We maintain ship hulls afloat and build our own field equipment. A thin living film on the paint costs the shipowner fuel, and divers are slow and often barred from working in port. We need a tethered crawler that drives over the wetted hull, including vertical sides and flat bottoms, largely steering itself. It must wipe the film off without harming the paint, show the crew the surface and log how much living film it meets.

The hulls are steel, aluminium or glass fibre, in fresh, brackish and sea water. If power fails or the operator presses stop, the crawler must let go and float up. Two people launch it with a small crane. Batteries and electronics must be reachable on the quay.

We need ten a year. This is a premium tool: reliability comes before price, but money spent on tooling would never return. We have a general machine and fabrication shop, with outside suppliers for casting, moulding, printing, sheet work, coatings, electronics and cable assembly.

| Need | Target or limit |
|---|---|
| Holding force, flat hull | 578 N |
| Working depth | 30 m, IP68 |
| Cleaned width | at least 450 mm |
| Area rate, before overlap | at least 500 m²/h |
| Convex hull, cleaning | down to 5 m radius |
| Convex hull, crossing unharmed | down to 2.5 m radius |
| Current while working | 0.5 m/s |
| Our deck supply | 120 V DC, 8 A, isolated |
| On-board equipment | 24 V DC |
| Length × width × height, with lifting gear | 950 × 700 × 650 mm |
| Mass in air, ready to dive | at most 50 kg |
| Extra sensors on the cleaning head | 1 kg |
| Crane load on the lifting point | 850 N |

The designer's answer:

**What the hull and the water ask**

- Depth: 30 m is 3 bar on every dry housing.
- Wheels: 578 N / 4 = 145 N on each.
- Current: 0.5 m/s plus about 0.5 m/s of own speed gives ½ × 1025 × 0.6 m × 0.45 m × 1² = 138 N of drag, at a drag coefficient of 1.
- Curvature: on a 2.5 m radius across the track, the hull rises 275² / (2 × 2500) = 15 mm between the tyres.

**Holding on to any hull**

1. *Suction by vortex.* Magnets fail on aluminium and glass fibre. Two 170 mm propellers giving 289 N each need about 720 W apiece (F^1.5 / √(2ρA)), together more than the deck supply's 960 W. Instead, a 150 mm impeller spins the water in a 170 mm cup. At 1,500 rpm a full vortex gives πρω²R⁴/4 = 630 N, so each unit needs 46% of the ideal. I estimate 0.9 N m, or 140 W. The direct-drive motor is rated at 1.25 N m.
2. *A hard rim far off, a soft one near.* The cup's rim stands 24 mm off a flat hull, which leaves 9 mm on the 2.5 m radius. A slit rubber skirt closes the gap to 10 mm and folds aside where it touches.

**Driving and turning**

3. *Four fixed wheels, skid-steered.* Steered wheels would add pivots and moving hoses. At a friction of 0.6, turning on the spot needs at most 145 × 0.6 × 187/275 × 0.102 = 6.0 N m per wheel. The gearmotor gives 8 N m. A longer wheelbase would raise that torque, so it is kept to 374 mm on the 550 mm track.
4. *The wheel's load stays off the gearhead.* The shaft runs in two 6903 bearings with centres 23 mm apart. The tyre's 164 N (145 N of press with 78 N of thrust) puts 164 × 57.5/23 = 410 N on the outer one. In a turn, 87 N of side force at the tyre's radius adds up to 87 × 102/23 = 386 N. Together that is 796 N, against a static rating of about 2.5 kN. Two 5 bar lip seals keep the sea out.

**Brushing a curved surface**

5. *Five discs in two rows.* A straight roller 500 mm wide would stand 6 mm off at its ends on a 5 m radius. Discs can follow. Their tufts sweep about 112 mm at a pitch of 100, so one row would clash; the rows are 108 mm apart. Neighbours turn opposite ways, which leaves one disc's 1 N m unbalanced.
6. *Three kinds of float.* The tool pivots 8° down and 5° up, each brush rolls and pitches 10°, and each disc slides 5 mm either way on springs. Two long springs press the tool down with 5.8 N m: over a mean lever of 109 mm and five discs, 11 N each, inside the discs' 4 to 16 N. Under a flat bottom the tool's weight takes 2.5 N m off, leaving 6 N each.
7. *Brush drives.* An 8:1 gearmotor gives 1 N m at 600 rpm. If a disc catches an edge, the wheels can push until they slip, at 578 × 0.6 = 347 N. The bearings therefore stand 24 mm apart, with the drive's nose reaching down through the disc; I estimate 810 N at their static limit.

**Dry where it must be, oil elsewhere**

8. *Two dry housings.* Battery and computer sit in aluminium tubes of 178 mm outside and 174 mm bore. Over the 297 mm between cap spigots the 2 mm wall buckles at about 15 bar. The 5 mm cap floor sees 1.24 × 0.3 × (75/5)² = 84 MPa; twice that at a port's edge is still below the 275 MPa yield.
9. *An oil-filled junction box.* Dry, its 150 × 475 mm lid would carry 21 kN at depth. With oil held 0.1 bar above the sea, a clear polycarbonate lid with a 5 mm flange is enough in service. Filling under vacuum may bend it in by 6 mm, with 4 mm free over the boards, so it needs a brace or a thicker roof. The same oil fills hoses and drives and cools the windings. The box's floor lies 13 mm below the housings' crowns, which saves height.
10. *Polyethylene cradles.* Two 20 mm plates carry housings, box, cups and side plates, and do not corrode. The plastic creeps, so disc springs keep the collars tight, and machine screws run into steel cross nuts.

**Power, and letting go**

11. *Converter plus battery.* The converter gives 28 V × 32 A = 896 W. Grooming takes about 29 A, or 812 W, so the battery only covers peaks. Each impeller has its own 20 A fuse.
12. *Stop from above.* The main contactor's coil is fed only through the tether. A pressed button or a cut tether drops suction too.
13. *Lift by foam.* Rigid foam fills the gaps. Two removable trim floats of 0.8 l suit fresh water; one comes off in brackish water, both in the sea.

**Cage and lifting**

14. *Welded 20 mm aluminium tube* protects the housings and takes standard tube clamps. The arched stainless lifting bar sees at most 850 × 338/4 = 72 N m, or 155 MPa, against about 205 MPa yield. The permitted 50 kg weigh only 490 N; under that the bar sees 89 MPa, a factor of 2.3. The buyer must say whether the 850 N includes the proof load: 1.5 times it would give 232 MPa and call for a 3 mm wall. Each rail sees 60 MPa, against about 170 MPa yield clear of the welds.

**Seeing the film**

15. A camera and two lamps look ahead and down. Two fluorometer heads between the brushes read chlorophyll.

**Hoses**

16. One hose per drive carries all its wires. The middle brush's hose bows sideways under the camera, to give slack for the tool's drop. The tool's hoses part at the bow plugs and the in-line connectors, so the tool comes away.

**Making ten a year**

Apart from the guard's simple form, no piece needs a mould or die of its own.

- Turned: housings, caps, drive cans, heads, shafts, rims, cups.
- Laser-cut, some folded: side plates, tool deck, gussets, trays.
- Bent and welded: cage, lifting bar.
- Milled or routed: cradles, junction box, lid, impellers, shaped foam. Plain foam blocks are sawn.
- Draped hot over a form: the polycarbonate guard.
- Printed: the camera saddle.
- Bought: gearmotors, frameless motors, bearings, seals, tyres, brush rings, battery, converter, connectors, lamps, sonars.

**Assembly and service**

1. Fit cross nuts and foam to the cradles.
2. Close the loaded housings, slide them in, add the front caps' screws, fit the keeper bar, tighten the collars.
3. Add side plates with wheel drives, then suction units and junction box.
4. Bolt on the cage, then slide on the rear hoop.
5. Hang the tool and hook in its springs; fit the wheels.
6. Fit camera, lamps and hoses; fill with oil under vacuum; add trim floats.

For service, the hoop comes off with four screws. With the keeper and the hose plug off and three screws out, each rear cap draws out with its tray. The box's lid lifts after ten screws.

**Check against the brief**

| Target | Verdict |
|---|---|
| 578 N hold | To be tested |
| 30 m, IP68 | To be tested; calculated margins above |
| 450 mm width | Met: 512 mm |
| 500 m²/h | Met: 0.48 m/s × 0.512 m = 885 m²/h |
| Clean at 5 m radius | To be tested: the rear discs come to the end of their 5 mm slide, and their bristles must take up the rest, or the slide must grow |
| Cross 2.5 m radius | To be tested: rear bristles bend, and screw heads clear the hull by only about 2.5 mm; if they touch, sink them |
| 0.5 m/s current | To be tested: needs a friction of 0.26 on slimy paint, as the brushes push off with 55 N; if it slips, change the tyres |
| 120 V, 8 A; 24 V on board | To be tested: grooming needs 85% from deck to battery; when the converter gives its full 896 W to recharge the battery it needs 93%, or it overloads the deck supply. The tether's pair loses 1.5 W per metre at 8 A, so settle its length and the converter's current limit first |
| Size | Met: 862 × 598 × 580 mm, hook upright, tool at its worst |
| 50 kg | To be tested: 35 kg design mass plus 4.5 kg of oil and hoses; a piece-by-piece estimate says 45 kg, so weigh the first |
| 1 kg of sensors; floats in all waters | To be tested: about 0.5 kg of lift left in fresh water, less than the doubt in the mass, so size the foam after weighing |
| 850 N lift | To be tested: bar and rails hold 850 N by calculation; clamps and welds need a proof load |
| Ten a year | Not shown: needs jigs and one simple form; shop hours to be worked out |
| Price | Not costed |
| Lets go and floats up | To be tested; under a flat bottom the tether must draw it out |
| Paint unharmed | Not shown: needs brush trials on each paint |
| Steers itself, logs film | Not shown: sensors and computer are aboard, the software isn't in the model yet |

Weak spots still open:

- It floats about 30° nose down and hangs about 16° nose down. Before release the lifting clamps must slide forward along the rails, and the nose needs more foam.
- The middle brush's hose has only about 13 mm to spare at full float; lengthen it if it pulls.
- No brake holds the wheels; gearing and controllers do, to be proved in a current.

design.py (build123d, millimetres) builds the pieces and their assembly, and ends with product, the parts list, where each made piece names the folder of its shop programs. Part 1 of 5:

FILE: design.py
"""A four-wheeled underwater crawler that holds on to a ship's hull by two vortex impellers and grooms it with five brushes."""

import math
from types import SimpleNamespace as Sizes

from build123d import *


# ---------------------------------------------------------------- standard sizes
PITCH = {3: 0.5, 4: 0.7, 5: 0.8, 6: 1, 12: 1.5, 20: 1.5}
CLEAR = {3: 3.4, 4: 4.5, 5: 5.5, 6: 6.6}
CAP_HEAD = {3: (5.5, 2.5), 4: (7, 3), 5: (8.5, 4), 6: (10, 5)}  # ISO 4762: diameter, key
BUTTON_HEAD = {3: (5.7, 1.65, 2), 4: (7.6, 2.2, 2.5), 5: (9.5, 2.75, 3), 6: (10.5, 3.3, 4)}  # ISO 7380: diameter, height, key
LOCK_NUT = {5: (8, 4.7, 6.2), 6: (10, 5.2, 7)}  # ISO 10511: across flats, hexagon, height
WASHER = {4: (4.3, 9, 0.8), 5: (5.3, 10, 1), 6: (6.4, 12, 1.6)}  # ISO 7089
WIDE_WASHER = {4: (4.3, 12, 1), 5: (5.3, 15, 1), 6: (6.4, 18, 1.6)}  # ISO 7093
PENNY_WASHER = (5.3, 25, 1.5)  # under each M5 screw that bears on foam
PORT, FEED_PORT = 12, 20  # hose ports are tapped M12 x 1.5, and those between housings and box M20 x 1.5
EDGE = 0.5  # edge break
SPIGOT_PLAY = 0.1
BEARING_PRESS, PIN_PRESS = 0.01, 0.02  # bearings with C3 play sit on k5 shafts and slide into H7 bores; a dowel's hole is reamed under size
SMALL_RING = Sizes(cord=2, depth=1.5, width=2.8)  # O-ring glands: 25% squeeze
LARGE_RING = Sizes(cord=3, depth=2.5, width=4)  # 17% squeeze
LID_RING = Sizes(cord=3, depth=2.3, width=4)  # 23% squeeze
RELIEF = Sizes(wider=1.2, cone=1.7, housing=7.6, can=6.6)  # a bore is wider where screw holes pierce it, so that the O-rings pass them untouched
SEAL_LEAD_IN = 20  # degrees: the cone that opens a shaft seal's lip, to DIN 3760
RING_LEAD_IN = 1  # the cone from the seals' track up to a bearing's seat
CROSS_NUT = Sizes(d=10, hole=10.1, lengths={5: 12, 6: 20})
ANODE = Sizes(d=18, length=24, collar=(7, 2), stud=8, cap_r=79, side_at=(147, 76), angle_x=-190)  # one on each housing, side plate, the cage and the tool
BEND_RADIUS = 3

# ---------------------------------------------------------------- cage
TUBE_D, TUBE_WALL = 20, 2
RAIL_X, RAIL_Z = 169, 380
LOOP_R, LOOP_FRONT, LOOP_REAR, LOOP_TAIL = 78, -300, 282, 32
LOOP_Z = RAIL_Z - LOOP_R
TAIL_Z = LOOP_Z - LOOP_R
CROSS_YS = (-236, 234)
HOOP = Sizes(joint=149, spigot_d=15.7, spigot=(87, 199), weld_y=96, screw_ys=(166, 189))  # the rear hoop comes off for the trays and the lid
LOW_CROSS_TURNS = (36, 16)  # up the front and the rear loop from their lowest points
COPE = Sizes(r=10.5, gap=0.1, tip=5.5)
ANGLE_LEG, ANGLE_T, ANGLE_L, ANGLE_Z = 40, 3, 400, 204
TRIM = Sizes(x0=88, x1=186, deep=34, high=34)
SHEET_T = 3
GUSSET = Sizes(half=77, floor=30, shoulder=24, crown=22, lip=18, bolt=66, hole=20.25)

# ---------------------------------------------------------------- chassis
HOUSING_X, HOUSING_Z = 166, 238
HOUSING = Sizes(d=178, wall=3, seat=174, front=-198, length=343, screw_at=5)
END_CAP = Sizes(flange=5, plate=5, spigot=23, grooves=(10, 16), front_bore=162, bore=150, step=9, rim=168, port_r=58, rear_port=(36, 42), top_port=56)
PRY = Sizes(d=50, high=2.5, deep=6, lid_w=20, lid_x=40)  # slots for a lever under each cap's flange and under the lid's rear edge
CRADLE_YS, CRADLE_T = (-103, 123), 20
CRADLE = Sizes(half=212, foot=42, way=(68, 150, 196), window=(86, 190, 80, 132), corner=4.5, foot_screws=(54, 74), side_screws=(82, 130))
COLLAR = Sizes(r=95, top=340, outer=246, inner=95, step=(77, 314), lug=(58, 278), slit=6.5, bolt=66)
# Disc springs draw each collar shut with 375 N, and with 190 when 25 K have lengthened it by 1.9 mm
COLLAR_SPRING = Sizes(d=15, bore=5.2, t=0.6, count=11, pitch=0.75)
KEEPER = Sizes(w=18, drop=8, bolt_x=32, spacer_d=16)  # a bar across both rear caps, so that no housing turns or slides; drop: degrees under their axes
# With 1 kg on the tool it floats in fresh water; the two trim floats come off, one in brackish water and both in the sea
FLOAT = Sizes(w=148, h=112, t=100, z=217, under=17, screw_xs=(-45, 20), floor=22)
TRIM_FLOAT = Sizes(x0=96, x1=244, nose=(188, -205), beyond=22, t=17, layers=2, screw_x=160, corner=12)
SIDE_FOAM = Sizes(x0=88, x1=208, low=98, high=148, screw_xs=(110, 182), screw_z=139)
TOOL_FOAM = Sizes(w=112, front=-348, rear=-228, high=104, nose=(30, 24), under=23, gap=2, bolt=(28, -275), well=(26, 40))
FOAM_PLATE = Sizes(w=96, rear=-244, screw_x=38, window=(60, 34, -308))  # the tool foam is bolted down on it
PLATE_T = 6
SIDE = Sizes(front=-260, rear=228, low=60, high=146, chin=28, windows=((-84, 2), (18, 104)), window_h=56)

# ---------------------------------------------------------------- wheels
TRACK, WHEEL_YS = 550, (-189, 185)
TYRE = Sizes(d=204, width=48, bead=116, bead_w=34, tread=2.5, rib=11.5, pitches=20)
WHEEL_Z = TYRE.d / 2
RIM = Sizes(web=4, wall=3, stretch=1, pinch=1.5, flange_d=130, flange_t=3, screws=5, pcd=42, window_d=22, window_pcd=80)
HUB = Sizes(d=26, length=20, flange_d=56, flange_t=6)

# A drive pod lies along z
WHEEL = Sizes(motor_d=42, gear_l=48, motor_l=69, boss_d=22, boss_h=2, motor_hex=8, motor_shaft=22, motor_pcd=32, motor_m=4,
              wall=4, bore=44, can_d=48, can_l=143, recess=42, face=24, flange_d=70, flange_from=18, flange_pcd=60, flange_m=5,
              spigot=9, grooves=(12, 17.5), head_t=5, nose_d=36, nose=61, bearing=(17, 30, 7, 21.2), bearings=(14, 37), clip=(31.4, 1.2),
              seal=(16, 28, 7), seals=(45, 52), lead_d=14.1, collar=20, socket=(11, 23), hex=11, hex_from=65, hex_l=19.5, end_m=6, gear_d=42)
# The brush's nose reaches down through its disc: with its bearings 24 apart, their static rating is reached at 810 N on the disc's rim
BRUSH = Sizes(motor_d=43, gear_l=26, motor_l=37, boss_d=16, boss_h=1.5, motor_hex=5, motor_shaft=15, motor_pcd=25, motor_m=3,
              wall=3, bore=44, can_d=48, can_l=85, recess=33, face=20, flange_d=54, flange_from=-4, flange_pcd=45, flange_m=3,
              spigot=7, grooves=(9.5, 14.5), head_t=4, nose_d=28, nose=54, bearing=(12, 24, 6, 15.8), bearings=(11, 35), clip=(25.2, 1.2),
              seal=(10, 19, 5), seals=(42, 47), lead_d=8.4, collar=14, socket=(8, 15.5), hex=7, hex_from=56, hex_l=7.5, end_m=4, gear_d=32)
POD_CAP = Sizes(flange=3, spigot=18, grooves=(8.5, 13), screw_at=4.5, screws=3)
WHEEL_X = CRADLE.half + PLATE_T - WHEEL.flange_from
TYRE_AT = TRACK / 2 - WHEEL_X

# ---------------------------------------------------------------- suction units: z = 0 on the cup's roof
HULL_GAP, RIM_GAP = 10, 24
CUP = Sizes(bore=170, wall=4, depth=30, seat=(176, 16), can_pcd=56)
CUP_Z = RIM_GAP + CUP.depth + CUP.wall
SKIRT = Sizes(t=2, fingers=36, slit=1, band_w=9, band_at=4)
IMPELLER = Sizes(d=150, top=-8, plate=4, vane_h=20, vane_t=3, vanes=12, hub_d=44, fold_r=60, fold=30, root=3.5, hub_l=16, recess=22)
SUCTION = Sizes(d=74, foot=(66, 17), top=80, nose_d=36, nose=-4, seals=(-2, 5), bearings=(13, 62), cavity=67, stack_z=28, seat=20, shoulder=(21, 3), ring_z=56, port_r=23, reader_r=22.5, ring_d=30)
MOTOR = Sizes(d=70, stack=18, winding=5, gap_d=51, gap=0.6, bore=40, rim=2, slots=18, poles=20, overhang=2)
GLUE = 0.05

# ---------------------------------------------------------------- junction box
BOX = Sizes(half=75, front=-205, rear=270, high=46, floor=4, wall=14, corner=22, room_r=12, ear=(16, 26, 6), ear_x=85, ledge=43, boss_h=8, boss_x=49, boss_ys=(-125, 25, 212), rib=30)
BOX_Z = COLLAR.step[1]
LID = Sizes(flange=5, plug=7, play=0.2, groove=1.3, rim=8, pocket=6, pocket_r=8.5)
LID_SCREW_X, FILL_AT = 67, (-42, -172)
LID_SCREW_YS = [*[-157 + 98 * k for k in range(4)], CROSS_YS[1] + 18]  # a key reaches the last pair behind the cross tube
COMPENSATOR = Sizes(y=60, d=90, length=110)
PORT_Z = 337
MID_PORT_YS, BOW_PORT_YS, BOW_SWING = (50, 3, -22, -47), (-136, -160), 12
FRONT_PORT_XS, REAR_PORT_XS = [-45 + 18 * k for k in range(6)], (-28, 0, 28)
CARRIER_HALF, CARRIER_T, STANDOFF_H, BOARD_T = 55, 3, 6, 1.6
CARRIER_SLOT = 1.6  # the middle screws place the carrier, and those at its ends slide as the box grows with warmth
DRIVER = Sizes(w=86, h=52, holes=(78, 44), ys=[-111 + 54 * k for k in range(6)], end_x=37.5, data_y=22.5, sensor_at=(24.5, -21.5))
POWER = Sizes(w=86, h=52, holes=(78, 44), y=213, edge_y=19, end_x=37.5, pairs=(8.16, -2, -12.16))
# The bow board fuses and connects what is ahead. Its holes, and along each end its lamp's plug, brush terminal and supply terminal
BOW = Sizes(w=96, h=41, y=-158.5, holes=((14, -6.5), (32, 16)), ends=(-9, 2.1, 15.3), front_xs=(-42, *FRONT_PORT_XS[1:-1], 42), rear_y=15, head_x=22, rail_at=(-4, 1))
BARB = Sizes(hex=14, hex_h=5, thread=12, tail=16, d=8.5, bore=6)
FEED = Sizes(hex=24, d=14, bore=12, tail=18, hose=18, neck=8, bend_r=32, nose=8, sleeve_d=25, sleeve=22, droop=40)  # the fittings between housings and box
BOW_PLUG = Sizes(nose=6, d=16.5, length=11, tail=14)
HOSE = Sizes(d=13, length=46, clamp_at=6, clamp_w=7, clamp_t=0.7)
PLUG = Sizes(ferrule_d=14, ferrule=11, boot_d=9, tail=14, sleeve_d=19, sleeve=15, body_d=17, length=55, ribs=12)
COIL_TIE = Sizes(d=34, at=(-111, -276, 253))
STRAP = Sizes(bend_r=40, bend=46, start=10, wrap=32, t=1.5)

# ---------------------------------------------------------------- lifting bar, lights and camera
SMALL_CLAMP = Sizes(length=50, width=30, half=18, bolts=33, corner=7)  # DIN 3015 part 1, group 3
LARGE_CLAMP = Sizes(length=59, width=30, half=21, bolts=40, corner=13)  # DIN 3015 part 1, group 4
CLAMP_GAP = 0.3
LIFT = Sizes(y=-7, slope=23, radius=120, wall=2, plate=4)
LIGHT = Sizes(x=123, d=25, front=43, rear=78, web_slope=26, web=54, tail=27, tilt=30, pad=19, narrow=30, wide=54)
CAMERA = Sizes(d=67, bore=54, waist=50, length=170, cap=7, bezel=5, pcd=60.5, tilt=32, rise=79, back=108, band_at=38, band_w=12, post=100, post_gap=30, stud_at=(22, 14), stud=(10, 12))
CAMERA_SADDLE = Sizes(start=24, under=41, top=29, seat=23)
# The sea presses each window on its seat, and its O-rings hold it there. It ends 0.3 short of bezel or deck, so that no screw loads the acrylic
WINDOW = Sizes(t=13.7, seat=14, grooves=(3, 7.9), clear=44)

# ---------------------------------------------------------------- grooming tool
BEAM = Sizes(y=-340, side=20, length=460, stop_x=22)
BRUSH_PITCH, BRUSH_REACH, BRUSH_FLOAT = 100, 54, 10
DISC = Sizes(d=102, t=20.5, collar=(54, 8), bore=29.5, recess=(54, 7), ring_t=1.5, hub_d=60, tuft_ring=86, tufts=24, tuft=(1.5, 4.5), tuft_r=39, tuft_l=20, lean=40, stud_d=5, stud_r=47, stud_l=11, stud_lean=40, pcd=67)
# Each disc slides on three pins of its driver, 5 mm each way, against springs that give 4 to 16 N together
PLUNGE = Sizes(travel=5, pcd=42, pin_d=5, pin_l=25, head=(9, 4), thread=5.5, driver_d=52, driver_t=6, boss=(16, 2), pocket=7.6)
DISC_SPRING = Sizes(wire=0.5, d=7, coils=5, free=21.5)
DRIVER_FACE = BRUSH.hex_from + PLUNGE.boss[1]
DISC_AT = DRIVER_FACE - PLUNGE.pin_l + PLUNGE.travel
BRUSH_Z = DISC_AT + DISC.t + DISC.ring_t + DISC.tuft_l
GIMBAL_AT = (BRUSH.flange_from + BRUSH.face + BRUSH.head_t) / 2
BEAM_Z = BRUSH_Z - GIMBAL_AT
YOKE = Sizes(half=36, play=0.3, stop_gap=2, beyond=10, corner=4.5, pin_d=5, pin_l=16, pin_in=7, stop_hole=12.7)
PIVOT = Sizes(y=-242, z=136, d=8, length=8, stop_r=32, drop=8, lift=5, slot=8.8)
DECK_Z = BEAM_Z + BEAM.side / 2
BUSH = Sizes(d=10, length=7, flange_d=15, flange=1, play=0.5)
DECK = Sizes(arm_x=CRADLE.half - BUSH.flange - BUSH.play, wing=(160, -285), arm_r=14, lobe_r=46, screw_xs=(66, 189))
# Two long springs press the tool on the hull with 5.8 N m, and 5.1 at full drop; upside down, its weight in water draws it off with 2.5 N m
SPRING = Sizes(x=2 * BRUSH_PITCH, wire=1.6, d=13, coils=58, free=116, rear=(-139, 64))
SPRING_EYE = Sizes(d=9, hole=4, t=3, reach=11, post_l=50, seat=1)  # seat: from the hole's centre to that of the hook's wire
SENSOR = Sizes(x=112, y=-403, d=72, high=48, room=36, room_d=50, pcd=63, board_d=48, posts=38)
OPTICS = Sizes(eyes=(22, 18), eye_d=9.5, filter=(12.5, 3), lamp_ys=(-16, 0, 16), lens=(9.9, 6.8), baffle_t=10, floor=4)
UPRIGHT = Sizes(d=16, top=198, at=((150, BEAM.y), (154, -428)))
GUARD = Sizes(y=-477, z=96, lean=8, t=6, low=6, top=116, notch_x=153, peak=(194, 151), corner=224, corner_top=146, sweep=43, radius=30, wing=76, tip=(26, 138))
SPARE_HOLE = Sizes(d=5, at=(154, -440))  # in each guard plate
GUARD_POST = Sizes(x=140, w=20, deep=25, low=50, bolts=(66, 94), slot=(48, 100), screw_n=16)
FOAM_SCREWS = Sizes(x=58, vs=(65, 103), wing_at=(28, 60), wing_vs=(42, 122))
END_FOAM = Sizes(start=4, thick=34, high=138, bevel=23, pilot=18)
CAN_POCKET = Sizes(w=48, h=96, deep=13, corner=9)  # in the back of each end foam
MID_FOAM = Sizes(gap=14, x0=44, x1=103, x2=72, land=12, shallow=24, knee=42, deep=80, high=113)
SONAR = Sizes(x=196, d=20, low=56, high=134, nut=20, screws=(66, 124), back=9, bend_r=18, bend=128, swings=(55, 18))
TIE_BLOCKS = ((-195, 22), (-100, 22), (100, 22), (195, 22), (0, 73))
SKIRT_HOLES = [(-161 + 23 * k, 14) for k in range(15)]

# ---------------------------------------------------------------- inside the housings
TRAY = Sizes(z=-48, t=2, half=66, play=0.4, screw_x=50, screw_z=-63, window=(100, 20))
BATTERY = Sizes(w=126, l=170, h=80, y=43, screws=(100, 140))
STACK = Sizes(w=90.17, l=95.89, y=66, holes=((5.08, 5.08), (85.09, 5.08), (8.89, 90.81), (82.55, 90.81)), step=15.24)  # PC/104, from the card's corner
MODULE = Sizes(ys=(-57, -84, -119), screws=64)
CONVERTER = Sizes(w=117, h=61, t=12.7, holes=(106.7, 50.8), y=-6)  # a full brick
HEAT_PLATE = Sizes(w=166, ear=38, t=4, screws=(156, 28))  # it carries the converter, and leads its 60 W into the rear cap


# ---------------------------------------------------------------- features that many pieces share
UP = (Align.CENTER, Align.CENTER, Align.MIN)
DOWN = (Align.CENTER, Align.CENTER, Align.MAX)


def sin(angle):
    return math.sin(math.radians(angle))


def cos(angle):
    return math.cos(math.radians(angle))


def tan(angle):
    return math.tan(math.radians(angle))


def circle_of(pcd, count, start=0):
    return [(pcd / 2 * cos(start + 360 * k / count), pcd / 2 * sin(start + 360 * k / count)) for k in range(count)]


def corners(w, h, y=0):
    return [(a * w / 2, y + b * h / 2) for a in (-1, 1) for b in (-1, 1)]


def plain(at, along, d, depth, reamed=False, through=True):
    return {"at": tuple(at), "along": tuple(along), "d": d, "depth": depth, "reamed": reamed, "through": through}


def tapped(at, along, m, depth, through=False):
    return {"at": tuple(at), "along": tuple(along), "d": m, "depth": depth, "tap": m, "through": through}


def radial(d, z, count, start=90):
    """Mouth and direction of holes that point at the z axis."""
    return [((x * d / 2, y * d / 2, z), (-x, -y, 0)) for x, y in circle_of(2, count, start)]


def drill(holes):
    """Sinks the holes into the part that is being built; a blind thread has three pitches of drilled hole under it."""
    for hole in holes:
        with Locations(Plane(hole["at"], z_dir=hole["along"])):
            Cylinder(hole["d"] / 2, hole["depth"], align=UP, mode=Mode.SUBTRACT)
            if hole.get("tap") and not hole["through"]:
                pitch = PITCH[hole["tap"]]
                Cylinder((hole["d"] - pitch) / 2, hole["depth"] + 3 * pitch, align=UP, mode=Mode.SUBTRACT)


def lathe_section(*points):
    """Half a section about z from (diameter, z) corners; a third number chamfers that corner."""
    spots, outline = [Vector(p[0] / 2, p[1]) for p in points], []
    for k, (spot, point) in enumerate(zip(spots, points)):
        neighbours = (spots[k - 1], spots[(k + 1) % len(spots)])
        outline += [spot + (n - spot).normalized() * point[2] for n in neighbours] if len(point) > 2 else [spot]
    return Plane.XZ * Face(Wire.make_polygon(outline))


def glands(bore, starts, ring=SMALL_RING, way=1):
    """Section corners of O-ring grooves in a spigot that fits this bore."""
    d, root = bore - SPIGOT_PLAY, bore - 2 * ring.depth
    return [corner for z in starts for corner in ((d, z), (root, z), (root, z + way * ring.width), (d, z + way * ring.width))]


def relieved(bore, mouth, length, way=1):
    """Section corners of a bore's wider mouth, from the sealing bore outward."""
    wide = bore + RELIEF.wider
    return [(bore, mouth + way * (length + RELIEF.cone)), (wide, mouth + way * length), (wide, mouth, 0.3)]


def collar(bore, length):
    """Section corners of the step on a spigot that fills such a mouth."""
    wide = bore + RELIEF.wider - SPIGOT_PLAY
    return [(wide, 0), (wide, length - 0.2), (bore - SPIGOT_PLAY, length - 0.2)]


def bend_k(t, radius):
    return 0.38 if radius <= t else 0.43 if radius <= 3 * t else 0.5


def allowance(angle, t, radius=BEND_RADIUS):
    return math.radians(abs(angle)) * (radius + bend_k(t, radius) * t)


def fold(blank, t, bends, radius=BEND_RADIUS):
    """Adds the blank to the part that is being built, bent at each (x, angle). The face round x = 0 stays flat; a positive angle folds up."""
    far, solids = 2000, []
    for way in (1, -1):
        place, start = Location(), 0
        for x, angle in [*sorted((b for b in bends if b[0] * way > 0), key=lambda b: abs(b[0])), (way * far, 0)]:
            width = allowance(angle, t, radius)
            end = x - way * width / 2
            strip = Face.make_rect(abs(end - start), far, Plane(((start + end) / 2, 0, 0)))
            legs = [Solid.extrude(face, (0, 0, t)) for face in (blank & strip).faces()]
            solids += [place * leg for leg in legs]
            if angle:
                hinge = Axis((end, 0, t + radius if angle > 0 else -radius), (0, -way * angle, 0))
                ends = [f for leg in legs for f in leg.faces() if abs(f.center().X - end) < 1e-4 and abs(f.normal_at().X) > 0.99]
                solids += [place * Solid.revolve(face, abs(angle), hinge) for face in ends]
                place = place * Pos(hinge.position) * Rot(0, -way * angle, 0) * Pos(-hinge.position) * Pos(-way * width, 0, 0)
                start = end + way * width
    add(solids[0].fuse(*solids[1:]).clean())


def round_corners(sketch, radius, points):
    fillet([v for v in sketch.vertices() if any(math.dist((v.X, v.Y), p) < 0.01 for p in points)], radius)


def both_sides(half):
    """An outline that is symmetric about x = 0, from its right half."""
    return [*half, *[(-x, y) for x, y in reversed(half) if x]]


# ================================================================ cage
RAIL_HOLE = [plain((0, HOOP.weld_y, RAIL_Z - TUBE_D / 2), (0, 0, 1), 6, TUBE_WALL + 1)]  # for the spigot's plug weld
LOOP_HOLES = [plain((0, y, RAIL_Z - TUBE_D / 2), (0, 0, 1), CLEAR[5], TUBE_WALL + 1) for y in HOOP.screw_ys]


def sweep_loop(y, way):
    """From its tail round a half turn, and along the top to the hoop's joint."""
    tail = y - way * LOOP_TAIL
    with BuildLine(Plane.YZ, mode=Mode.PRIVATE) as path:
        Line((tail, TAIL_Z), (y, TAIL_Z))
        ThreePointArc((y, TAIL_Z), (y + way * LOOP_R, LOOP_Z), (y, RAIL_Z))
        Line((y, RAIL_Z), (HOOP.joint, RAIL_Z))
    with BuildSketch(Plane((0, tail, TAIL_Z), z_dir=(0, way, 0)), mode=Mode.PRIVATE) as wall:
        Circle(TUBE_D / 2)
        Circle(TUBE_D / 2 - TUBE_WALL, mode=Mode.SUBTRACT)
    sweep(wall.sketch, path.wire())


def make_rail():
    with BuildPart() as rail:
        sweep_loop(LOOP_FRONT, -1)
        drill(RAIL_HOLE)
    return rail.part


def make_rear_loop():
    with BuildPart() as loop:
        sweep_loop(LOOP_REAR, 1)
        drill(LOOP_HOLES)
    return loop.part


SPIGOT_HOLES = [tapped((0, HOOP.spigot_d / 2, y), (0, -1, 0), 5, HOOP.spigot_d, through=True) for y in HOOP.screw_ys]


def hoop_spigot_section():
    (front, rear), d = HOOP.spigot, HOOP.spigot_d
    return lathe_section((0, front), (d, front, 1), (d, rear, 1), (0, rear))


def make_hoop_spigot():
    with BuildPart() as spigot:
        revolve(hoop_spigot_section(), Axis.Z)
        drill(SPIGOT_HOLES)
    return spigot.part


COPE_X = RAIL_X - TUBE_D / 2 - COPE.gap + COPE.r
CROSS_L = 2 * (RAIL_X - COPE.tip)
CROSS_VENT = [plain((0, 0, -TUBE_D / 2), (0, 0, 1), 4, TUBE_WALL + 1)]  # lets the weld breathe and the tube flood


def make_cross_tube():
    with BuildPart() as tube:
        with BuildSketch(Plane.YZ):
            Circle(TUBE_D / 2)
            Circle(TUBE_D / 2 - TUBE_WALL, mode=Mode.SUBTRACT)
        extrude(amount=CROSS_L / 2, both=True)
        with Locations(*[Plane((s * COPE_X, 0, 0), z_dir=(0, 1, 0)) for s in (-1, 1)]):
            Cylinder(COPE.r, 2 * TUBE_D, mode=Mode.SUBTRACT)  # coped to the rails
        drill(CROSS_VENT)
    return tube.part


ANGLE_HOLES = [plain((s * RAIL_X, 0, TAIL_Z - ANGLE_Z), (0, 1, 0), GUSSET.hole, ANGLE_T) for s in (-1, 1)]
TRIM_SCREWS = [(x, ANGLE_T + TRIM.deep / 2) for x in (TRIM.x0 + 15, TRIM.x0 + 50)]
ANGLE_HOLES += [plain((x, y, 0), (0, 0, 1), CLEAR[4], ANGLE_T) for x, y in [*TRIM_SCREWS, (ANODE.angle_x, ANGLE_LEG / 2)]]


def make_front_angle():
    with BuildPart() as angle:
        with BuildSketch(Plane.YZ):
            Rectangle(ANGLE_LEG, ANGLE_T, align=Align.MIN)
            Rectangle(ANGLE_T, ANGLE_LEG, align=Align.MIN)
        extrude(amount=ANGLE_L / 2, both=True)
        drill(ANGLE_HOLES)
    return angle.part


TRIM_HOLES = [*[plain((x, y, ANGLE_T), (0, 0, 1), 3, 16, through=False) for x, y in TRIM_SCREWS], plain((RAIL_X, ANGLE_T, TAIL_Z - ANGLE_Z), (0, 1, 0), TUBE_D + 4, TRIM.deep)]


def make_trim_foam():
    with BuildPart() as foam:
        with Locations((TRIM.x0, ANGLE_T, ANGLE_T)):
            Box(TRIM.x1 - TRIM.x0, TRIM.deep, TRIM.high, align=Align.MIN)
        drill(TRIM_HOLES)
    return foam.part


GUSSET_BEND = GUSSET.floor / 2 + allowance(90, SHEET_T) / 2
GUSSET_BENDS = [(-GUSSET_BEND, 90), (GUSSET_BEND, 90)]


def gusset_blank():
    """x runs from the lip over the floor to the crown."""
    height = lambda z: GUSSET.floor / 2 + allowance(90, SHEET_T) + z - SHEET_T - BEND_RADIUS
    rail, shoulder = height(RAIL_Z - COLLAR.top), height(GUSSET.shoulder)
    slope = math.degrees(math.atan2(rail - shoulder, GUSSET.half) + math.asin(GUSSET.crown / math.hypot(rail - shoulder, GUSSET.half)))
    peak = (rail + GUSSET.crown / cos(slope), 0)
    with BuildSketch() as blank:
        Polygon((-height(GUSSET.lip), -GUSSET.half), (shoulder, -GUSSET.half), peak, (shoulder, GUSSET.half), (-height(GUSSET.lip), GUSSET.half), align=None)
        round_corners(blank, GUSSET.crown, [peak])
        round_corners(blank, 2, [(x, s * GUSSET.half) for x in (shoulder, -height(GUSSET.lip)) for s in (-1, 1)])
        with Locations((rail, 0)):
            Circle(GUSSET.hole / 2, mode=Mode.SUBTRACT)
        with Locations((0, -GUSSET.bolt), (0, GUSSET.bolt)):
            Circle(CLEAR[6] / 2, mode=Mode.SUBTRACT)
    return blank.face()


def make_gusset():
    with BuildPart() as gusset:
        fold(gusset_blank(), SHEET_T, GUSSET_BENDS)
    return gusset.part


LIFT_START = LARGE_CLAMP.half + LIFT.plate  # from the rail's axis to the bar's end
LIFT_STRAIGHT = RAIL_X / cos(LIFT.slope) - LIFT_START - LIFT.radius * tan(LIFT.slope)
LIFT_END = (RAIL_X - LIFT_START * cos(LIFT.slope), LIFT_START * sin(LIFT.slope))


def make_lifting_bar():
    with BuildPart() as bar:
        with BuildLine(Plane.XZ) as path:
            FilletPolyline((-LIFT_END[0], LIFT_END[1]), (0, RAIL_X * tan(LIFT.slope)), LIFT_END, radius=LIFT.radius)
        with BuildSketch(Plane((-LIFT_END[0], 0, LIFT_END[1]), z_dir=(cos(LIFT.slope), 0, sin(LIFT.slope)))):
            Circle(TUBE_D / 2)
            Circle(TUBE_D / 2 - LIFT.wall, mode=Mode.SUBTRACT)
        sweep(path=path.wire())
    return bar.part


def lifting_plate_blank():
    with BuildSketch() as blank:
        RectangleRounded(LARGE_CLAMP.length, LARGE_CLAMP.width, LARGE_CLAMP.corner)
        with GridLocations(LARGE_CLAMP.bolts, 0, 2, 1):
            Circle(CLEAR[6] / 2, mode=Mode.SUBTRACT)
        Circle(2.5, mode=Mode.SUBTRACT)  # vents the bar for welding
    return blank.face()


def make_lifting_plate():
    with BuildPart() as plate:
        extrude(lifting_plate_blank(), LIFT.plate, dir=(0, 0, 1))
    return plate.part


# ================================================================ chassis
# The cradle is drawn lying down: y is the height above the hull.
# No machine screw bites in the polyethylene: each runs into a cross nut. Mouth, direction, thread, distance to the nut, depth of the hole
CRADLE_SCREWS = [screw for s in (-1, 1) for screw in (
    ((s * COLLAR.bolt, HOUSING_Z), (0, -1), 5, 13, 23),
    ((s * BOX.ear_x, BOX_Z), (0, -1), 5, 12, 21),
    *[((s * CRADLE.half, z), (-s, 0), 5, 12, 21) for z in CRADLE.side_screws],
    *[((s * x, CUP_Z), (0, 1), 5, 13, 23) for x in CRADLE.foot_screws],
    *[((s * RAIL_X + b * GUSSET.bolt, COLLAR.top), (0, -1), 6, 18, 28) for b in (-1, 1)])]
CRADLE_SCREWS += [((-TRIM_FLOAT.screw_x, CUP_Z), (0, 1), 5, 10, 18)]
CROSS_NUTS = [((x + u * to_nut, y + v * to_nut), (u, v), m) for (x, y), (u, v), m, to_nut, _ in CRADLE_SCREWS]
KEEPER_AT = (ANODE.cap_r * cos(KEEPER.drop), -ANODE.cap_r * sin(KEEPER.drop))
KEEPER_Z = HOUSING_Z + KEEPER_AT[1]
CRADLE_HOLES = [
    *[plain((*at, CRADLE_T / 2), (0, 0, -1), CROSS_NUT.hole, CRADLE_T) for at, _, _ in CROSS_NUTS],
    *[plain((s * COLLAR.bolt, COLLAR.lug[1], 0), (0, -1, 0), CLEAR[5], COLLAR.lug[1] - HOUSING_Z - COLLAR.slit) for s in (-1, 1)],
    *[plain((*at, 0), (*along, 0), CLEAR[m], depth, through=False) for at, along, m, _, depth in CRADLE_SCREWS],
    *[plain((s * x, z, CRADLE_T / 2), (0, 0, -1), d, CRADLE_T) for s in (-1, 1)
      for x, z, d in (*[(x, FLOAT.z, 3.3) for x in FLOAT.screw_xs], *[(x, SIDE_FOAM.screw_z, CLEAR[4]) for x in SIDE_FOAM.screw_xs], (SPRING.x, SPRING.rear[1], CLEAR[5]),
                      (KEEPER.bolt_x, KEEPER_Z, CLEAR[5]))]]


def cradle_outline():
    """A slit collar for each housing over a bridge that stands on the suction cup."""
    c, (x0, x1, z0, z1) = COLLAR, CRADLE.window
    (way, way_low, way_high), foot = CRADLE.way, CRADLE.foot
    on_ring = lambda x, s: (x, HOUSING_Z + s * math.sqrt(c.r ** 2 - (x - HOUSING_X) ** 2))
    arch = [(way, way_high), (way, way_low), (foot, way_low - 14)]
    flanks, steps = [on_ring(CRADLE.half, -1), on_ring(c.outer, 1)], [(c.inner, c.step[1]), (c.step[0], c.lug[1])]
    half = [*arch, (foot, CUP_Z), (CRADLE.half, CUP_Z), *flanks, (c.outer, c.top), (c.inner, c.top),
            steps[0], c.step, steps[1], c.lug, (c.lug[0], HOUSING_Z + c.slit), (HOUSING_X, HOUSING_Z + c.slit), (HOUSING_X, HOUSING_Z)]
    with BuildSketch() as outline:
        with Locations((-HOUSING_X, HOUSING_Z), (HOUSING_X, HOUSING_Z)):
            Circle(c.r)
        Rectangle(2 * HOUSING_X, 2 * c.top, mode=Mode.SUBTRACT)
        Polygon(*both_sides(half), align=None)
        round_corners(outline, 12, both_sides(arch + flanks))
        round_corners(outline, CRADLE.corner, both_sides([(CRADLE.half, CUP_Z)]))
        round_corners(outline, 3.2, both_sides(steps))
        with Locations((-HOUSING_X, HOUSING_Z), (HOUSING_X, HOUSING_Z)):
            Circle(HOUSING.d / 2, mode=Mode.SUBTRACT)
        with Locations(*[(s * (x0 + x1) / 2, (z0 + z1) / 2) for s in (-1, 1)]):
            RectangleRounded(x1 - x0, z1 - z0, 18, mode=Mode.SUBTRACT)
    return outline.face()


def make_cradle():
    with BuildPart() as cradle:
        extrude(cradle_outline(), CRADLE_T / 2, both=True)
        drill(CRADLE_HOLES)
    return cradle.part


KEEPER_SCREWS, KEEPER_BOLTS = both_sides([(HOUSING_X - KEEPER_AT[0], 0)]), both_sides([(KEEPER.bolt_x, 0)])
KEEPER_Y = HOUSING.front + HOUSING.length + END_CAP.flange
KEEPER_GAP = KEEPER_Y - CRADLE_YS[1] - CRADLE_T / 2


def keeper_blank():
    with BuildSketch() as blank:
        SlotCenterToCenter(2 * KEEPER_SCREWS[0][0], KEEPER.w)
        with Locations(*KEEPER_SCREWS):
            Circle(CLEAR[4] / 2, mode=Mode.SUBTRACT)
        with Locations(*KEEPER_BOLTS):
            Circle(CLEAR[5] / 2, mode=Mode.SUBTRACT)
    return blank.face()


def make_keeper():
    with BuildPart() as keeper:
        extrude(keeper_blank(), PLATE_T, dir=(0, 0, 1))
    return keeper.part


def keeper_spacer_section():
    return lathe_section((CLEAR[5], 0), (KEEPER.spacer_d, 0, EDGE), (KEEPER.spacer_d, KEEPER_GAP, EDGE), (CLEAR[5], KEEPER_GAP))


def make_keeper_spacer():
    with BuildPart() as spacer:
        revolve(keeper_spacer_section(), Axis.Z)
    return spacer.part


FLOAT_HOLES = [hole for x in FLOAT.screw_xs for hole in (plain((x, 0, FLOAT.t), (0, 0, -1), 12, FLOAT.t - FLOAT.floor, through=False), plain((x, 0, 0), (0, 0, 1), CLEAR[4], FLOAT.floor))]


def make_buoyancy_block():
    with BuildPart() as block:
        with Locations((0, FLOAT.h / 2 - FLOAT.under, 0)):
            Box(FLOAT.w, FLOAT.h, FLOAT.t, align=UP)
        drill(FLOAT_HOLES)
    return block.part


SIDE_FOAM_L = CRADLE_YS[1] - CRADLE_YS[0] - CRADLE_T
SIDE_FOAM_HOLES = [plain((x, s * SIDE_FOAM_L / 2, SIDE_FOAM.screw_z), (0, -s, 0), 3, 22, through=False) for s in (-1, 1) for x in SIDE_FOAM.screw_xs]


def make_side_foam():
    f = SIDE_FOAM
    with BuildPart() as foam:
        with Locations((f.x0, 0, f.low)):
            Box(f.x1 - f.x0, SIDE_FOAM_L, f.high - f.low, align=(Align.MIN, Align.CENTER, Align.MIN))
        drill(SIDE_FOAM_HOLES)
    return foam.part


TRIM_FLOAT_SCREWS = [(-TRIM_FLOAT.screw_x, y) for y in CRADLE_YS]
TRIM_FLOAT_HOLES = [plain((x, y, TRIM_FLOAT.t), (0, 0, -1), CLEAR[5], TRIM_FLOAT.t) for x, y in TRIM_FLOAT_SCREWS]


def trim_float_outline():
    """It lies under the battery, and its nose passes between the cup and the tool's spring."""
    f, (nose_x, nose_y) = TRIM_FLOAT, TRIM_FLOAT.nose
    front, rear = CRADLE_YS[0] - f.beyond, CRADLE_YS[1] + f.beyond
    with BuildSketch() as outline:
        Polygon((-f.x0, nose_y), (-f.x0, rear), (-f.x1, rear), (-f.x1, front), (-nose_x, front), (-nose_x, nose_y), align=None)
        fillet(outline.vertices(), f.corner)
    return outline.face()


def make_trim_float():
    with BuildPart() as foam:
        extrude(trim_float_outline(), TRIM_FLOAT.t, dir=(0, 0, 1))
        drill(TRIM_FLOAT_HOLES)
    return foam.part


STOP_Z = PIVOT.z - PIVOT.stop_r
SIDE_THREADS = [(PIVOT.y, PIVOT.z, 6), (PIVOT.y, STOP_Z, 6), (*ANODE.side_at, 4), *[(y + u, WHEEL_Z + v, WHEEL.flange_m) for y in WHEEL_YS for u, v in circle_of(WHEEL.flange_pcd, 4, 45)]]
SIDE_HOLES = [tapped((y, z, PLATE_T), (0, 0, -1), m, PLATE_T, through=True) for y, z, m in SIDE_THREADS]


def side_plate_blank():
    """x runs along the vehicle, y is the height above the hull."""
    outline = [(SIDE.front, SIDE.low + SIDE.chin), (SIDE.front + SIDE.chin, SIDE.low), (SIDE.rear, SIDE.low), (SIDE.rear, SIDE.high), (SIDE.front, SIDE.high)]
    with BuildSketch() as blank:
        Polygon(*outline, align=None)
        fillet(blank.vertices(), 12)
        with Locations(*[(y, WHEEL_Z) for y in WHEEL_YS]):
            Circle(WHEEL.can_d / 2 + 0.3, mode=Mode.SUBTRACT)
        with Locations(*[((a + b) / 2, WHEEL_Z) for a, b in SIDE.windows]):
            RectangleRounded(SIDE.windows[0][1] - SIDE.windows[0][0], SIDE.window_h, 14, mode=Mode.SUBTRACT)  # hose ways
        with Locations(*[(y, z) for y in CRADLE_YS for z in CRADLE.side_screws]):
            Circle(CLEAR[5] / 2, mode=Mode.SUBTRACT)
    return blank.face()


def make_side_plate():
    with BuildPart() as plate:
        extrude(side_plate_blank(), PLATE_T, dir=(0, 0, 1))
        drill(SIDE_HOLES)
    return plate.part


# ================================================================ pressure housings, along z
CAP_SCREWS = 3
TUBE_HOLES = [plain(at, along, CLEAR[4], HOUSING.wall + 1) for z in (HOUSING.screw_at, HOUSING.length - HOUSING.screw_at) for at, along in radial(HOUSING.d, z, CAP_SCREWS, 270)]


def housing_section():
    """The chamfers lead it into the cradles' collars."""
    h = HOUSING
    return lathe_section(*relieved(h.seat, 0, RELIEF.housing), (h.d, 0, EDGE), (h.d, h.length, EDGE), *relieved(h.seat, h.length, RELIEF.housing, -1)[::-1])


def make_housing_tube():
    with BuildPart() as tube:
        revolve(housing_section(), Axis.Z)
        drill(TUBE_HOLES)
    return tube.part


CAP_FACE, DISH_FLOOR = 1 - END_CAP.flange, END_CAP.spigot - END_CAP.plate


def cap_rim():
    """The flange's underside is at z = 0 and the spigot points to +z."""
    c = END_CAP
    return [(HOUSING.d, -c.flange, 1), (HOUSING.d, 0), *collar(HOUSING.seat, RELIEF.housing),
            *glands(HOUSING.seat, c.grooves, LARGE_RING), (HOUSING.seat - SPIGOT_PLAY, c.spigot, 1)]


def front_cap_section():
    """The wall stays thick round the blind screw holes."""
    c, inside = END_CAP, CAP_FACE + END_CAP.plate
    return lathe_section((0, CAP_FACE), (c.rim - 2, CAP_FACE), (c.rim, -c.flange), *cap_rim(), (c.front_bore, c.spigot, EDGE), (c.front_bore, c.step), (c.bore, c.step), (c.bore, inside), (0, inside))


def rear_cap_section():
    """Its dish shelters the plugs and the switch"""
    return lathe_section((0, DISH_FLOOR), (END_CAP.bore, DISH_FLOOR), (END_CAP.bore, -END_CAP.flange, 0.3), *cap_rim(), (0, END_CAP.spigot))


CAP_RIM_HOLES = [tapped(at, along, 4, 8.2) for at, along in radial(HOUSING.seat + RELIEF.wider, HOUSING.screw_at, CAP_SCREWS, 270)]
FRONT_CAP_HOLES = [*CAP_RIM_HOLES, tapped((0, END_CAP.port_r, CAP_FACE), (0, 0, 1), PORT, END_CAP.plate, through=True)]
REAR_PORTS = [*[(s * END_CAP.rear_port[0], END_CAP.rear_port[1]) for s in (-1, 1)], (0, END_CAP.top_port)]
CAP_ANODE = [tapped((ANODE.cap_r * cos(210), ANODE.cap_r * sin(210), -END_CAP.flange), (0, 0, 1), 4, ANODE.stud + 1)]
HEAT_PLATE_SCREWS = corners(*HEAT_PLATE.screws)
PRY_X = HOUSING.d / 2 + PRY.d / 2 - PRY.deep
REAR_CAP_HOLES = [*CAP_RIM_HOLES, *CAP_ANODE, *[tapped((x, y, DISH_FLOOR), (0, 0, 1), m, END_CAP.plate, through=True) for (x, y), m in zip(REAR_PORTS, (PORT, PORT, FEED_PORT))],
                  *[tapped((x, y, -END_CAP.flange), (0, 0, 1), 4, 9) for x, y in both_sides([KEEPER_AT])],
                  *[tapped((x, y, END_CAP.spigot), (0, 0, -1), 3, 8) for x, y in [*HEAT_PLATE_SCREWS, (-TRAY.screw_x, TRAY.screw_z), (TRAY.screw_x, TRAY.screw_z)]]]


def cut_pry_slots():
    with Locations((-PRY_X, 0, 0), (PRY_X, 0, 0)):
        Cylinder(PRY.d / 2, PRY.high, align=DOWN, mode=Mode.SUBTRACT)


def make_front_cap():
    with BuildPart() as cap:
        revolve(front_cap_section(), Axis.Z)
        cut_pry_slots()
        drill(FRONT_CAP_HOLES)
    return cap.part


def make_rear_cap():
    with BuildPart() as cap:
        revolve(rear_cap_section(), Axis.Z)
        cut_pry_slots()
        drill(REAR_CAP_HOLES)
    return cap.part


CONVERTER_SCREWS = corners(*CONVERTER.holes, CONVERTER.y)
HEAT_PLATE_HOLES = [*[tapped((x, y, HEAT_PLATE.t), (0, 0, -1), 3, HEAT_PLATE.t, through=True) for x, y in CONVERTER_SCREWS],
                    *[plain((x, y, HEAT_PLATE.t), (0, 0, -1), CLEAR[3], HEAT_PLATE.t) for x, y in HEAT_PLATE_SCREWS]]


def heat_plate_blank():
    """Its ears reach the cap's thick rim, so that no screw pierces the dish."""
    c, p = CONVERTER, HEAT_PLATE
    with BuildSketch() as blank:
        Polygon(*both_sides([(c.w / 2, c.y - c.h / 2), (p.w / 2, -p.ear / 2), (p.w / 2, p.ear / 2), (c.w / 2, c.y + c.h / 2)]), align=None)
        fillet(blank.vertices(), 4)
    return blank.face()


def make_heat_plate():
    with BuildPart() as plate:
        extrude(heat_plate_blank(), HEAT_PLATE.t, dir=(0, 0, 1))
        drill(HEAT_PLATE_HOLES)
    return plate.part


TRAY_HALF = HOUSING.length / 2 - END_CAP.spigot - 0.5  # to the outside of a foot
TRAY_FLAT = TRAY_HALF - TRAY.t - BEND_RADIUS
TRAY_BENDS = [(s * (TRAY_FLAT + allowance(90, TRAY.t) / 2), -90 * s) for s in (-1, 1)]
CARD_HOLES = [(x - STACK.w / 2, y - STACK.l / 2) for x, y in STACK.holes]
BATTERY_SCREWS, STACK_SCREWS = corners(*BATTERY.screws, BATTERY.y), [(x, y + STACK.y) for x, y in CARD_HOLES]
MODULE_SCREWS = [(s * MODULE.screws / 2, y) for y in MODULE.ys for s in (-1, 1)]


def tray_blank():
    """x runs to the stern. The rear foot is folded down and screwed to the cap; the front one is folded up and fills the bore, so that the tray is held upside down too."""
    start = TRAY_FLAT + allowance(90, TRAY.t)
    axis, front_axis = start + TRAY.z - TRAY.t - BEND_RADIUS, TRAY.z + BEND_RADIUS - start  # the housing's axis, laid into the flat of each foot
    r = HOUSING.seat / 2 - TRAY.play
    with BuildSketch() as blank:
        with Locations((axis, 0)):
            Circle(r)
        Rectangle(4 * start, 2 * TRAY.half, mode=Mode.INTERSECT)
        with Locations((front_axis, 0)):
            Circle(r)
        Rectangle(2 * start + 4, 4 * r, mode=Mode.SUBTRACT)
        Rectangle(2 * start + 4, 2 * TRAY.half)
        with Locations((front_axis - TRAY.window[1], 0)):
            Circle(TRAY.window[0] / 2, mode=Mode.SUBTRACT)
        with Locations(*[(axis - TRAY.screw_z, s * TRAY.screw_x) for s in (-1, 1)]):
            Circle(CLEAR[3] / 2, mode=Mode.SUBTRACT)
        with Locations(*[(y, x) for x, y in BATTERY_SCREWS + MODULE_SCREWS]):
            Circle(CLEAR[4] / 2, mode=Mode.SUBTRACT)
        with Locations(*[(y, -x) for x, y in STACK_SCREWS]):
            Circle(CLEAR[3] / 2, mode=Mode.SUBTRACT)
        with Locations((BATTERY.y, 0)):
            RectangleRounded(BATTERY.l - 10, 62, 15, mode=Mode.SUBTRACT)
        with Locations((MODULE.ys[1], 0)):
            RectangleRounded(78, 44, 15, mode=Mode.SUBTRACT)
    return blank.face()


def make_tray():
    with BuildPart() as tray:
        fold(tray_blank(), TRAY.t, TRAY_BENDS)
    return tray.part


# ================================================================ drive pods: wheels and brushes are two sizes of one design
def can_holes(p):
    return [*[plain((x, y, p.wall), (0, 0, -1), CLEAR[p.motor_m], p.wall) for x, y in circle_of(p.motor_pcd, 4, 45)],
            *[plain(at, along, CLEAR[3], (p.can_d - p.bore) / 2 + 1) for at, along in radial(p.can_d, POD_CAP.screw_at - p.can_l, POD_CAP.screws)]]


def flange_holes(p, z, depth):
    return [plain((x, y, z), (0, 0, -1), CLEAR[p.flange_m], depth) for x, y in circle_of(p.flange_pcd, 4, 45)]


def can_section(p):
    pilot = p.boss_d + SPIGOT_PLAY
    return lathe_section(*relieved(p.bore, -p.can_l, RELIEF.can), (p.can_d, -p.can_l, EDGE), (p.can_d, p.flange_from), (p.flange_d, p.flange_from, 0.3), (p.flange_d, p.face, 0.3),
                         (p.recess, p.face, 0.8), (p.recess, p.wall), (pilot, p.wall), (pilot, 0), (p.bore, 0))


WHEEL_CAN_HOLES = can_holes(WHEEL) + flange_holes(WHEEL, WHEEL.face, WHEEL.face - WHEEL.flange_from)
BRUSH_CAN_HOLES = [*can_holes(BRUSH), *[tapped((x, y, BRUSH.face), (0, 0, -1), BRUSH.flange_m, 8) for x, y in circle_of(BRUSH.flange_pcd, 4, 45)],
                   *[plain(at, along, YOKE.pin_d - PIN_PRESS, YOKE.pin_in + 1.5, reamed=True, through=False) for at, along in radial(BRUSH.flange_d, GIMBAL_AT, 2, 0)]]


def make_wheel_can():
    with BuildPart() as can:
        revolve(can_section(WHEEL), Axis.Z)
        drill(WHEEL_CAN_HOLES)
    return can.part


def make_brush_can():
    with BuildPart() as can:
        revolve(can_section(BRUSH), Axis.Z)
        drill(BRUSH_CAN_HOLES)
    return can.part


def head_section(p):
    """Seals, bearings and circlip all go in from the motor's side."""
    (_, bearing, width, _), (groove, clip), d, shaft = p.bearing, p.clip, p.recess - SPIGOT_PLAY, p.seal[0]
    shoulder, lip, first = p.bearings[1] + width, p.seals[1] + p.seal[2], p.bearings[0]
    return lathe_section((bearing, p.spigot, EDGE), (d, p.spigot, 0.8), *glands(p.recess, p.grooves), (d, p.face), (p.flange_d, p.face, 0.3), (p.flange_d, p.face + p.head_t, 0.3),
                         (p.nose_d, p.face + p.head_t), (p.nose_d, p.nose, 1.5), (shaft + 2, p.nose), (shaft + 2, lip), (p.seal[1], lip), (p.seal[1], shoulder, 0.3),
                         (bearing, shoulder), (bearing, first), (groove, first), (groove, first - clip - 0.1), (bearing, first - clip - 0.1))


WHEEL_HEAD_HOLES, BRUSH_HEAD_HOLES = (flange_holes(p, p.face + p.head_t, p.head_t) for p in (WHEEL, BRUSH))


def make_wheel_head():
    with BuildPart() as head:
        revolve(head_section(WHEEL), Axis.Z)
        drill(WHEEL_HEAD_HOLES)
    return head.part


def make_brush_head():
    with BuildPart() as head:
        revolve(head_section(BRUSH), Axis.Z)
        drill(BRUSH_HEAD_HOLES)
    return head.part


def cut_hexagon(across, start, length, d):
    """Mills six flats on a shaft's end."""
    with BuildSketch(Plane.XY.offset(start), mode=Mode.PRIVATE) as waste:
        Circle(d)
        RegularPolygon(across / 2, 6, major_radius=False, mode=Mode.SUBTRACT)
    extrude(waste.sketch, length, dir=(0, 0, 1), mode=Mode.SUBTRACT)


def broach_hexagon(across, start, length):
    with BuildSketch(Plane.XY.offset(start), mode=Mode.PRIVATE) as hexagon:
        RegularPolygon((across + SPIGOT_PLAY) / 2, 6, major_radius=False)
    extrude(hexagon.sketch, length, dir=(0, 0, 1), mode=Mode.SUBTRACT)


def lead_in(p, track):
    """The length of the cone from the hexagon's shoulder up to the seals' track."""
    return (track - p.lead_d) / 2 / tan(SEAL_LEAD_IN)

def shaft_section(p, stock=0):
    """The seals' track is ground, and smaller than the bearings' seats, so that no ring is pressed over it; stock is left on it for grinding."""
    d, start, end, track = p.bearing[0] + BEARING_PRESS, p.socket[0], p.hex_from + p.hex_l, p.seal[0] + stock
    pilot, chips, step = p.motor_hex, p.socket[1] + 2, p.bearings[1] + p.bearing[2]
    return lathe_section((0, chips), (pilot, chips), (pilot, start), (d, start, EDGE), (d, p.bearings[0] + p.bearing[2]), (p.collar, p.bearings[0] + p.bearing[2]),
                         (p.collar, p.bearings[1]), (d, p.bearings[1]), (d, step), (track, step + RING_LEAD_IN), (track, p.hex_from - lead_in(p, track)), (p.lead_d, p.hex_from),
                         (p.lead_d, end, p.lead_d / 10), (0, end))


def end_hole(p):
    return [tapped((0, 0, p.hex_from + p.hex_l), (0, 0, -1), p.end_m, 2 * p.end_m + 1)]


def make_wheel_shaft():
    with BuildPart() as shaft:
        revolve(shaft_section(WHEEL), Axis.Z)
        broach_hexagon(WHEEL.motor_hex, WHEEL.socket[0], WHEEL.socket[1] - WHEEL.socket[0])
        cut_hexagon(WHEEL.hex, WHEEL.hex_from, WHEEL.hex_l, WHEEL.collar)
        drill(end_hole(WHEEL))
    return shaft.part


def make_brush_shaft():
    with BuildPart() as shaft:
        revolve(shaft_section(BRUSH), Axis.Z)
        broach_hexagon(BRUSH.motor_hex, BRUSH.socket[0], BRUSH.socket[1] - BRUSH.socket[0])
        cut_hexagon(BRUSH.hex, BRUSH.hex_from, BRUSH.hex_l, BRUSH.collar)
        drill(end_hole(BRUSH))
    return shaft.part


def plug_corners(bore, outside, flange=POD_CAP.flange, stepped=True):
    """The outside of a cap whose flange lies under z = 0 and whose spigot points to +z; it is stepped if screws hold it from the side."""
    d = bore - SPIGOT_PLAY
    return [(0, -flange), (outside, -flange, 0.8), (outside, 0), *(collar(bore, RELIEF.can) if stepped else [(d, 0)]), *glands(bore, POD_CAP.grooves), (d, POD_CAP.spigot, 0.8)]


def plug_holes(bore, port_at=(0, 0), flange=POD_CAP.flange):
    return [tapped((*port_at, -flange), (0, 0, 1), PORT, flange + POD_CAP.spigot, through=True),
            *[tapped(at, along, 3, 8.4) for at, along in radial(bore + RELIEF.wider, POD_CAP.screw_at, POD_CAP.screws)]]


def plug_section(bore, outside, flange=POD_CAP.flange, stepped=True):
    return lathe_section(*plug_corners(bore, outside, flange, stepped), (0, POD_CAP.spigot))


def make_wheel_cap():
    with BuildPart() as cap:
        revolve(plug_section(WHEEL.bore, WHEEL.can_d), Axis.Z)
        drill(plug_holes(WHEEL.bore))
    return cap.part


def make_brush_cap():
    with BuildPart() as cap:
        revolve(plug_section(BRUSH.bore, BRUSH.can_d), Axis.Z)
        drill(plug_holes(BRUSH.bore))
    return cap.part


HUB_HOLES = [tapped((x, y, HUB.flange_t), (0, 0, -1), 5, HUB.flange_t, through=True) for x, y in circle_of(RIM.pcd, RIM.screws, 90)]


def hub_section():
    t, pilot, d = HUB.flange_t, WHEEL.hex, HUB.d - SPIGOT_PLAY
    return lathe_section((pilot, 0), (HUB.flange_d, 0, EDGE), (HUB.flange_d, t, EDGE), (d, t), (d, HUB.length, 1), (pilot, HUB.length))


def make_wheel_hub():
    with BuildPart() as hub:
        revolve(hub_section(), Axis.Z)
        broach_hexagon(WHEEL.hex, 0, HUB.length)
        drill(HUB_HOLES)
    return hub.part


RIM_HOLES = [*[plain((x, y, 0), (0, 0, 1), CLEAR[5], RIM.web) for x, y in circle_of(RIM.pcd, RIM.screws, 90)],
             *[plain((x, y, 0), (0, 0, 1), RIM.window_d, RIM.web) for x, y in circle_of(RIM.window_pcd, RIM.screws, 270)]]


def rim_section():
    d, seat = TYRE.bead + RIM.stretch, TYRE.bead_w / 2 - RIM.pinch
    out, inside = seat + RIM.flange_t, d - 2 * RIM.wall
    return lathe_section((HUB.d, 0, EDGE), (d, 0, 0.8), (d, seat), (RIM.flange_d, seat, EDGE), (RIM.flange_d, out, 1), (inside, out, 1.5), (inside, RIM.web, 2), (HUB.d, RIM.web, EDGE))


def make_rim_half():
    """Two lie back to back and pinch the tyre's beads."""
    with BuildPart() as rim:
        revolve(rim_section(), Axis.Z)
        drill(RIM_HOLES)
    return rim.part


RING_SCREWS = circle_of(DISC.pcd, 3, 180 / DISC.tufts)
DISC_PINS = circle_of(PLUNGE.pcd, 3, 60)
DISC_HOLES = [*[tapped((x, y, DISC.t), (0, 0, -1), 3, DISC.t - DISC.collar[1], through=True) for x, y in RING_SCREWS],
              *[plain((x, y, 0), (0, 0, 1), PLUNGE.pin_d + 0.2, DISC.t + DISC.ring_t - DISC.recess[1]) for x, y in DISC_PINS],
              *[plain((x, y, 0), (0, 0, 1), PLUNGE.pocket, DISC.collar[1], through=False) for x, y in DISC_PINS]]


def disc_section():
    """It slides round the drive's nose. The springs stand in pockets of its collar, and the driver lies in the recess under it."""
    d, (collar_d, collar_h), (recess_d, recess_h) = DISC, DISC.collar, DISC.recess
    face = d.t + d.ring_t
    return lathe_section((d.bore, 0, EDGE), (collar_d, 0, EDGE), (collar_d, collar_h), (d.d, d.t - 4), (d.d, d.t, EDGE), (d.hub_d, d.t), (d.hub_d, face, EDGE),
                         (recess_d, face), (recess_d, face - recess_h), (d.bore, face - recess_h))


def make_brush_disc():
    with BuildPart() as disc:
        revolve(disc_section(), Axis.Z)
        drill(DISC_HOLES)
    return disc.part


DRIVER_HOLES = [tapped((x, y, PLUNGE.boss[1]), (0, 0, 1), 4, PLUNGE.driver_t, through=True) for x, y in DISC_PINS]
DRIVER_L = PLUNGE.boss[1] + PLUNGE.driver_t


def disc_driver_section():
    (boss_d, boss_h), d = PLUNGE.boss, PLUNGE.driver_d
    return lathe_section((BRUSH.hex, 0), (boss_d, 0, EDGE), (boss_d, boss_h), (d, boss_h, EDGE), (d, DRIVER_L, 1.5), (BRUSH.hex, DRIVER_L))


def make_disc_driver():
    with BuildPart() as driver:
        revolve(disc_driver_section(), Axis.Z)
        broach_hexagon(BRUSH.hex, 0, DRIVER_L)
        drill(DRIVER_HOLES)
    return driver.part


DISC_SPRING_L = PLUNGE.travel + DISC.collar[1]


def make_disc_spring():
    with BuildPart() as spring:
        Cylinder(DISC_SPRING.d / 2, DISC_SPRING_L, align=UP)
        Cylinder(DISC_SPRING.d / 2 - DISC_SPRING.wire, DISC_SPRING_L, align=UP, mode=Mode.SUBTRACT)
    return spring.part


# ================================================================ suction units
CUP_HOLES = [*[plain((x, y, 0), (0, 0, -1), CLEAR[4], CUP.wall) for x, y in circle_of(CUP.can_pcd, 4, 45)],
             *[plain((s * x, 0, 0), (0, 0, -1), CLEAR[5], CUP.wall) for s in (-1, 1) for x in CRADLE.foot_screws]]


def cup_section():
    """The skirt butts on the step in its wall."""
    c, rim, pilot, (seat_d, seat_h) = CUP, -CUP.wall - CUP.depth, SUCTION.nose_d + SPIGOT_PLAY, CUP.seat
    return lathe_section((pilot, 0, EDGE), (c.bore + 2 * c.wall, 0, 1), (c.bore + 2 * c.wall, rim + seat_h), (seat_d, rim + seat_h), (seat_d, rim, 1),
                         (c.bore, rim, EDGE), (c.bore, -c.wall), (pilot, -c.wall))


def make_suction_cup():
    with BuildPart() as cup:
        revolve(cup_section(), Axis.Z)
        drill(CUP_HOLES)
    return cup.part


SKIRT_FREE = RIM_GAP - HULL_GAP
SKIRT_H, SKIRT_D = SKIRT_FREE + CUP.seat[1], CUP.seat[0] + 2 * SKIRT.t


def make_skirt():
    """A strip that is wrapped round the cup; its ends meet at one of the slits."""
    with BuildPart() as skirt:
        with BuildSketch():
            Circle(SKIRT_D / 2)
            Circle(SKIRT_D / 2 - SKIRT.t, mode=Mode.SUBTRACT)
        extrude(amount=SKIRT_H)
        with PolarLocations(SKIRT_D / 2, SKIRT.fingers):
            Box(4 * SKIRT.t, SKIRT.slit, SKIRT_FREE, align=UP, mode=Mode.SUBTRACT)
        with Locations((SKIRT_D / 2, 0, 0)):
            Box(4 * SKIRT.t, SKIRT.slit, SKIRT_H, align=UP, mode=Mode.SUBTRACT)
    return skirt.part


def vane_outline():
    """Twelve vanes with folded tips round the hub."""
    i = IMPELLER
    tip = (i.d / 2 - 1.5 - i.fold_r) / cos(i.fold) - 1
    knee = i.vane_t / 2 * tan(i.fold / 2)
    end, across = Vector(i.fold_r + tip * cos(i.fold), tip * sin(i.fold)), Vector(-sin(i.fold), cos(i.fold)) * (i.vane_t / 2)
    vane = [(0, -i.vane_t / 2), (i.fold_r + knee, -i.vane_t / 2), end - across, end + across, (i.fold_r - knee, i.vane_t / 2), (0, i.vane_t / 2)]
    with BuildSketch() as vanes:
        Circle(i.hub_d / 2)
        with PolarLocations(0, i.vanes):
            Polygon(*vane, align=None)
        fillet([v for v in vanes.vertices() if abs(math.hypot(v.X, v.Y) - i.hub_d / 2) < 0.01 and abs(v.Y) > 0.01], i.root)
    return vanes.face()


def make_impeller():
    """Semi-closed: the vanes stand on a backplate, which lies on z = 0."""
    i = IMPELLER
    with BuildPart() as impeller:
        Cylinder(i.d / 2, i.plate, align=UP)
        extrude(vane_outline(), i.plate + i.vane_h, dir=(0, 0, 1))
        with Locations((0, 0, i.hub_l)):
            Cylinder(i.recess / 2, i.vane_h, align=UP, mode=Mode.SUBTRACT)
        broach_hexagon(WHEEL.hex, 0, i.hub_l)
    return impeller.part


STATOR_BORE = MOTOR.d + 2 * GLUE
SUCTION_CAN_HOLES = [*[tapped((x, y, 0), (0, 0, 1), 4, 10) for x, y in circle_of(CUP.can_pcd, 4, 45)],
                     *[plain(at, along, CLEAR[3], 4) for at, along in radial(SUCTION.d, SUCTION.top - POD_CAP.screw_at, POD_CAP.screws, 270)]]


def suction_can_section():
    s, (_, bearing, width, _), (shaft, seal, _) = SUCTION, WHEEL.bearing, WHEEL.seal
    floor = s.bearings[0] + width
    return lathe_section((shaft + 2, s.nose), (s.nose_d, s.nose, EDGE), (s.nose_d, 0), (s.foot[0], 0, 1), s.foot, (s.d, s.foot[1], 1), (s.d, s.top, EDGE),
                         *relieved(STATOR_BORE, s.top, RELIEF.can, -1)[::-1],
                         (STATOR_BORE, s.stack_z), (s.cavity, s.stack_z), (s.cavity, floor), (bearing, floor, EDGE), (bearing, s.bearings[0]), (seal, s.bearings[0], 0.3), (seal, s.seals[0]), (shaft + 2, s.seals[0]))


def make_suction_can():
    with BuildPart() as can:
        revolve(suction_can_section(), Axis.Z)
        drill(SUCTION_CAN_HOLES)
    return can.part


READER_SCREWS = [(-SUCTION.reader_r, s * 6) for s in (-1, 1)]
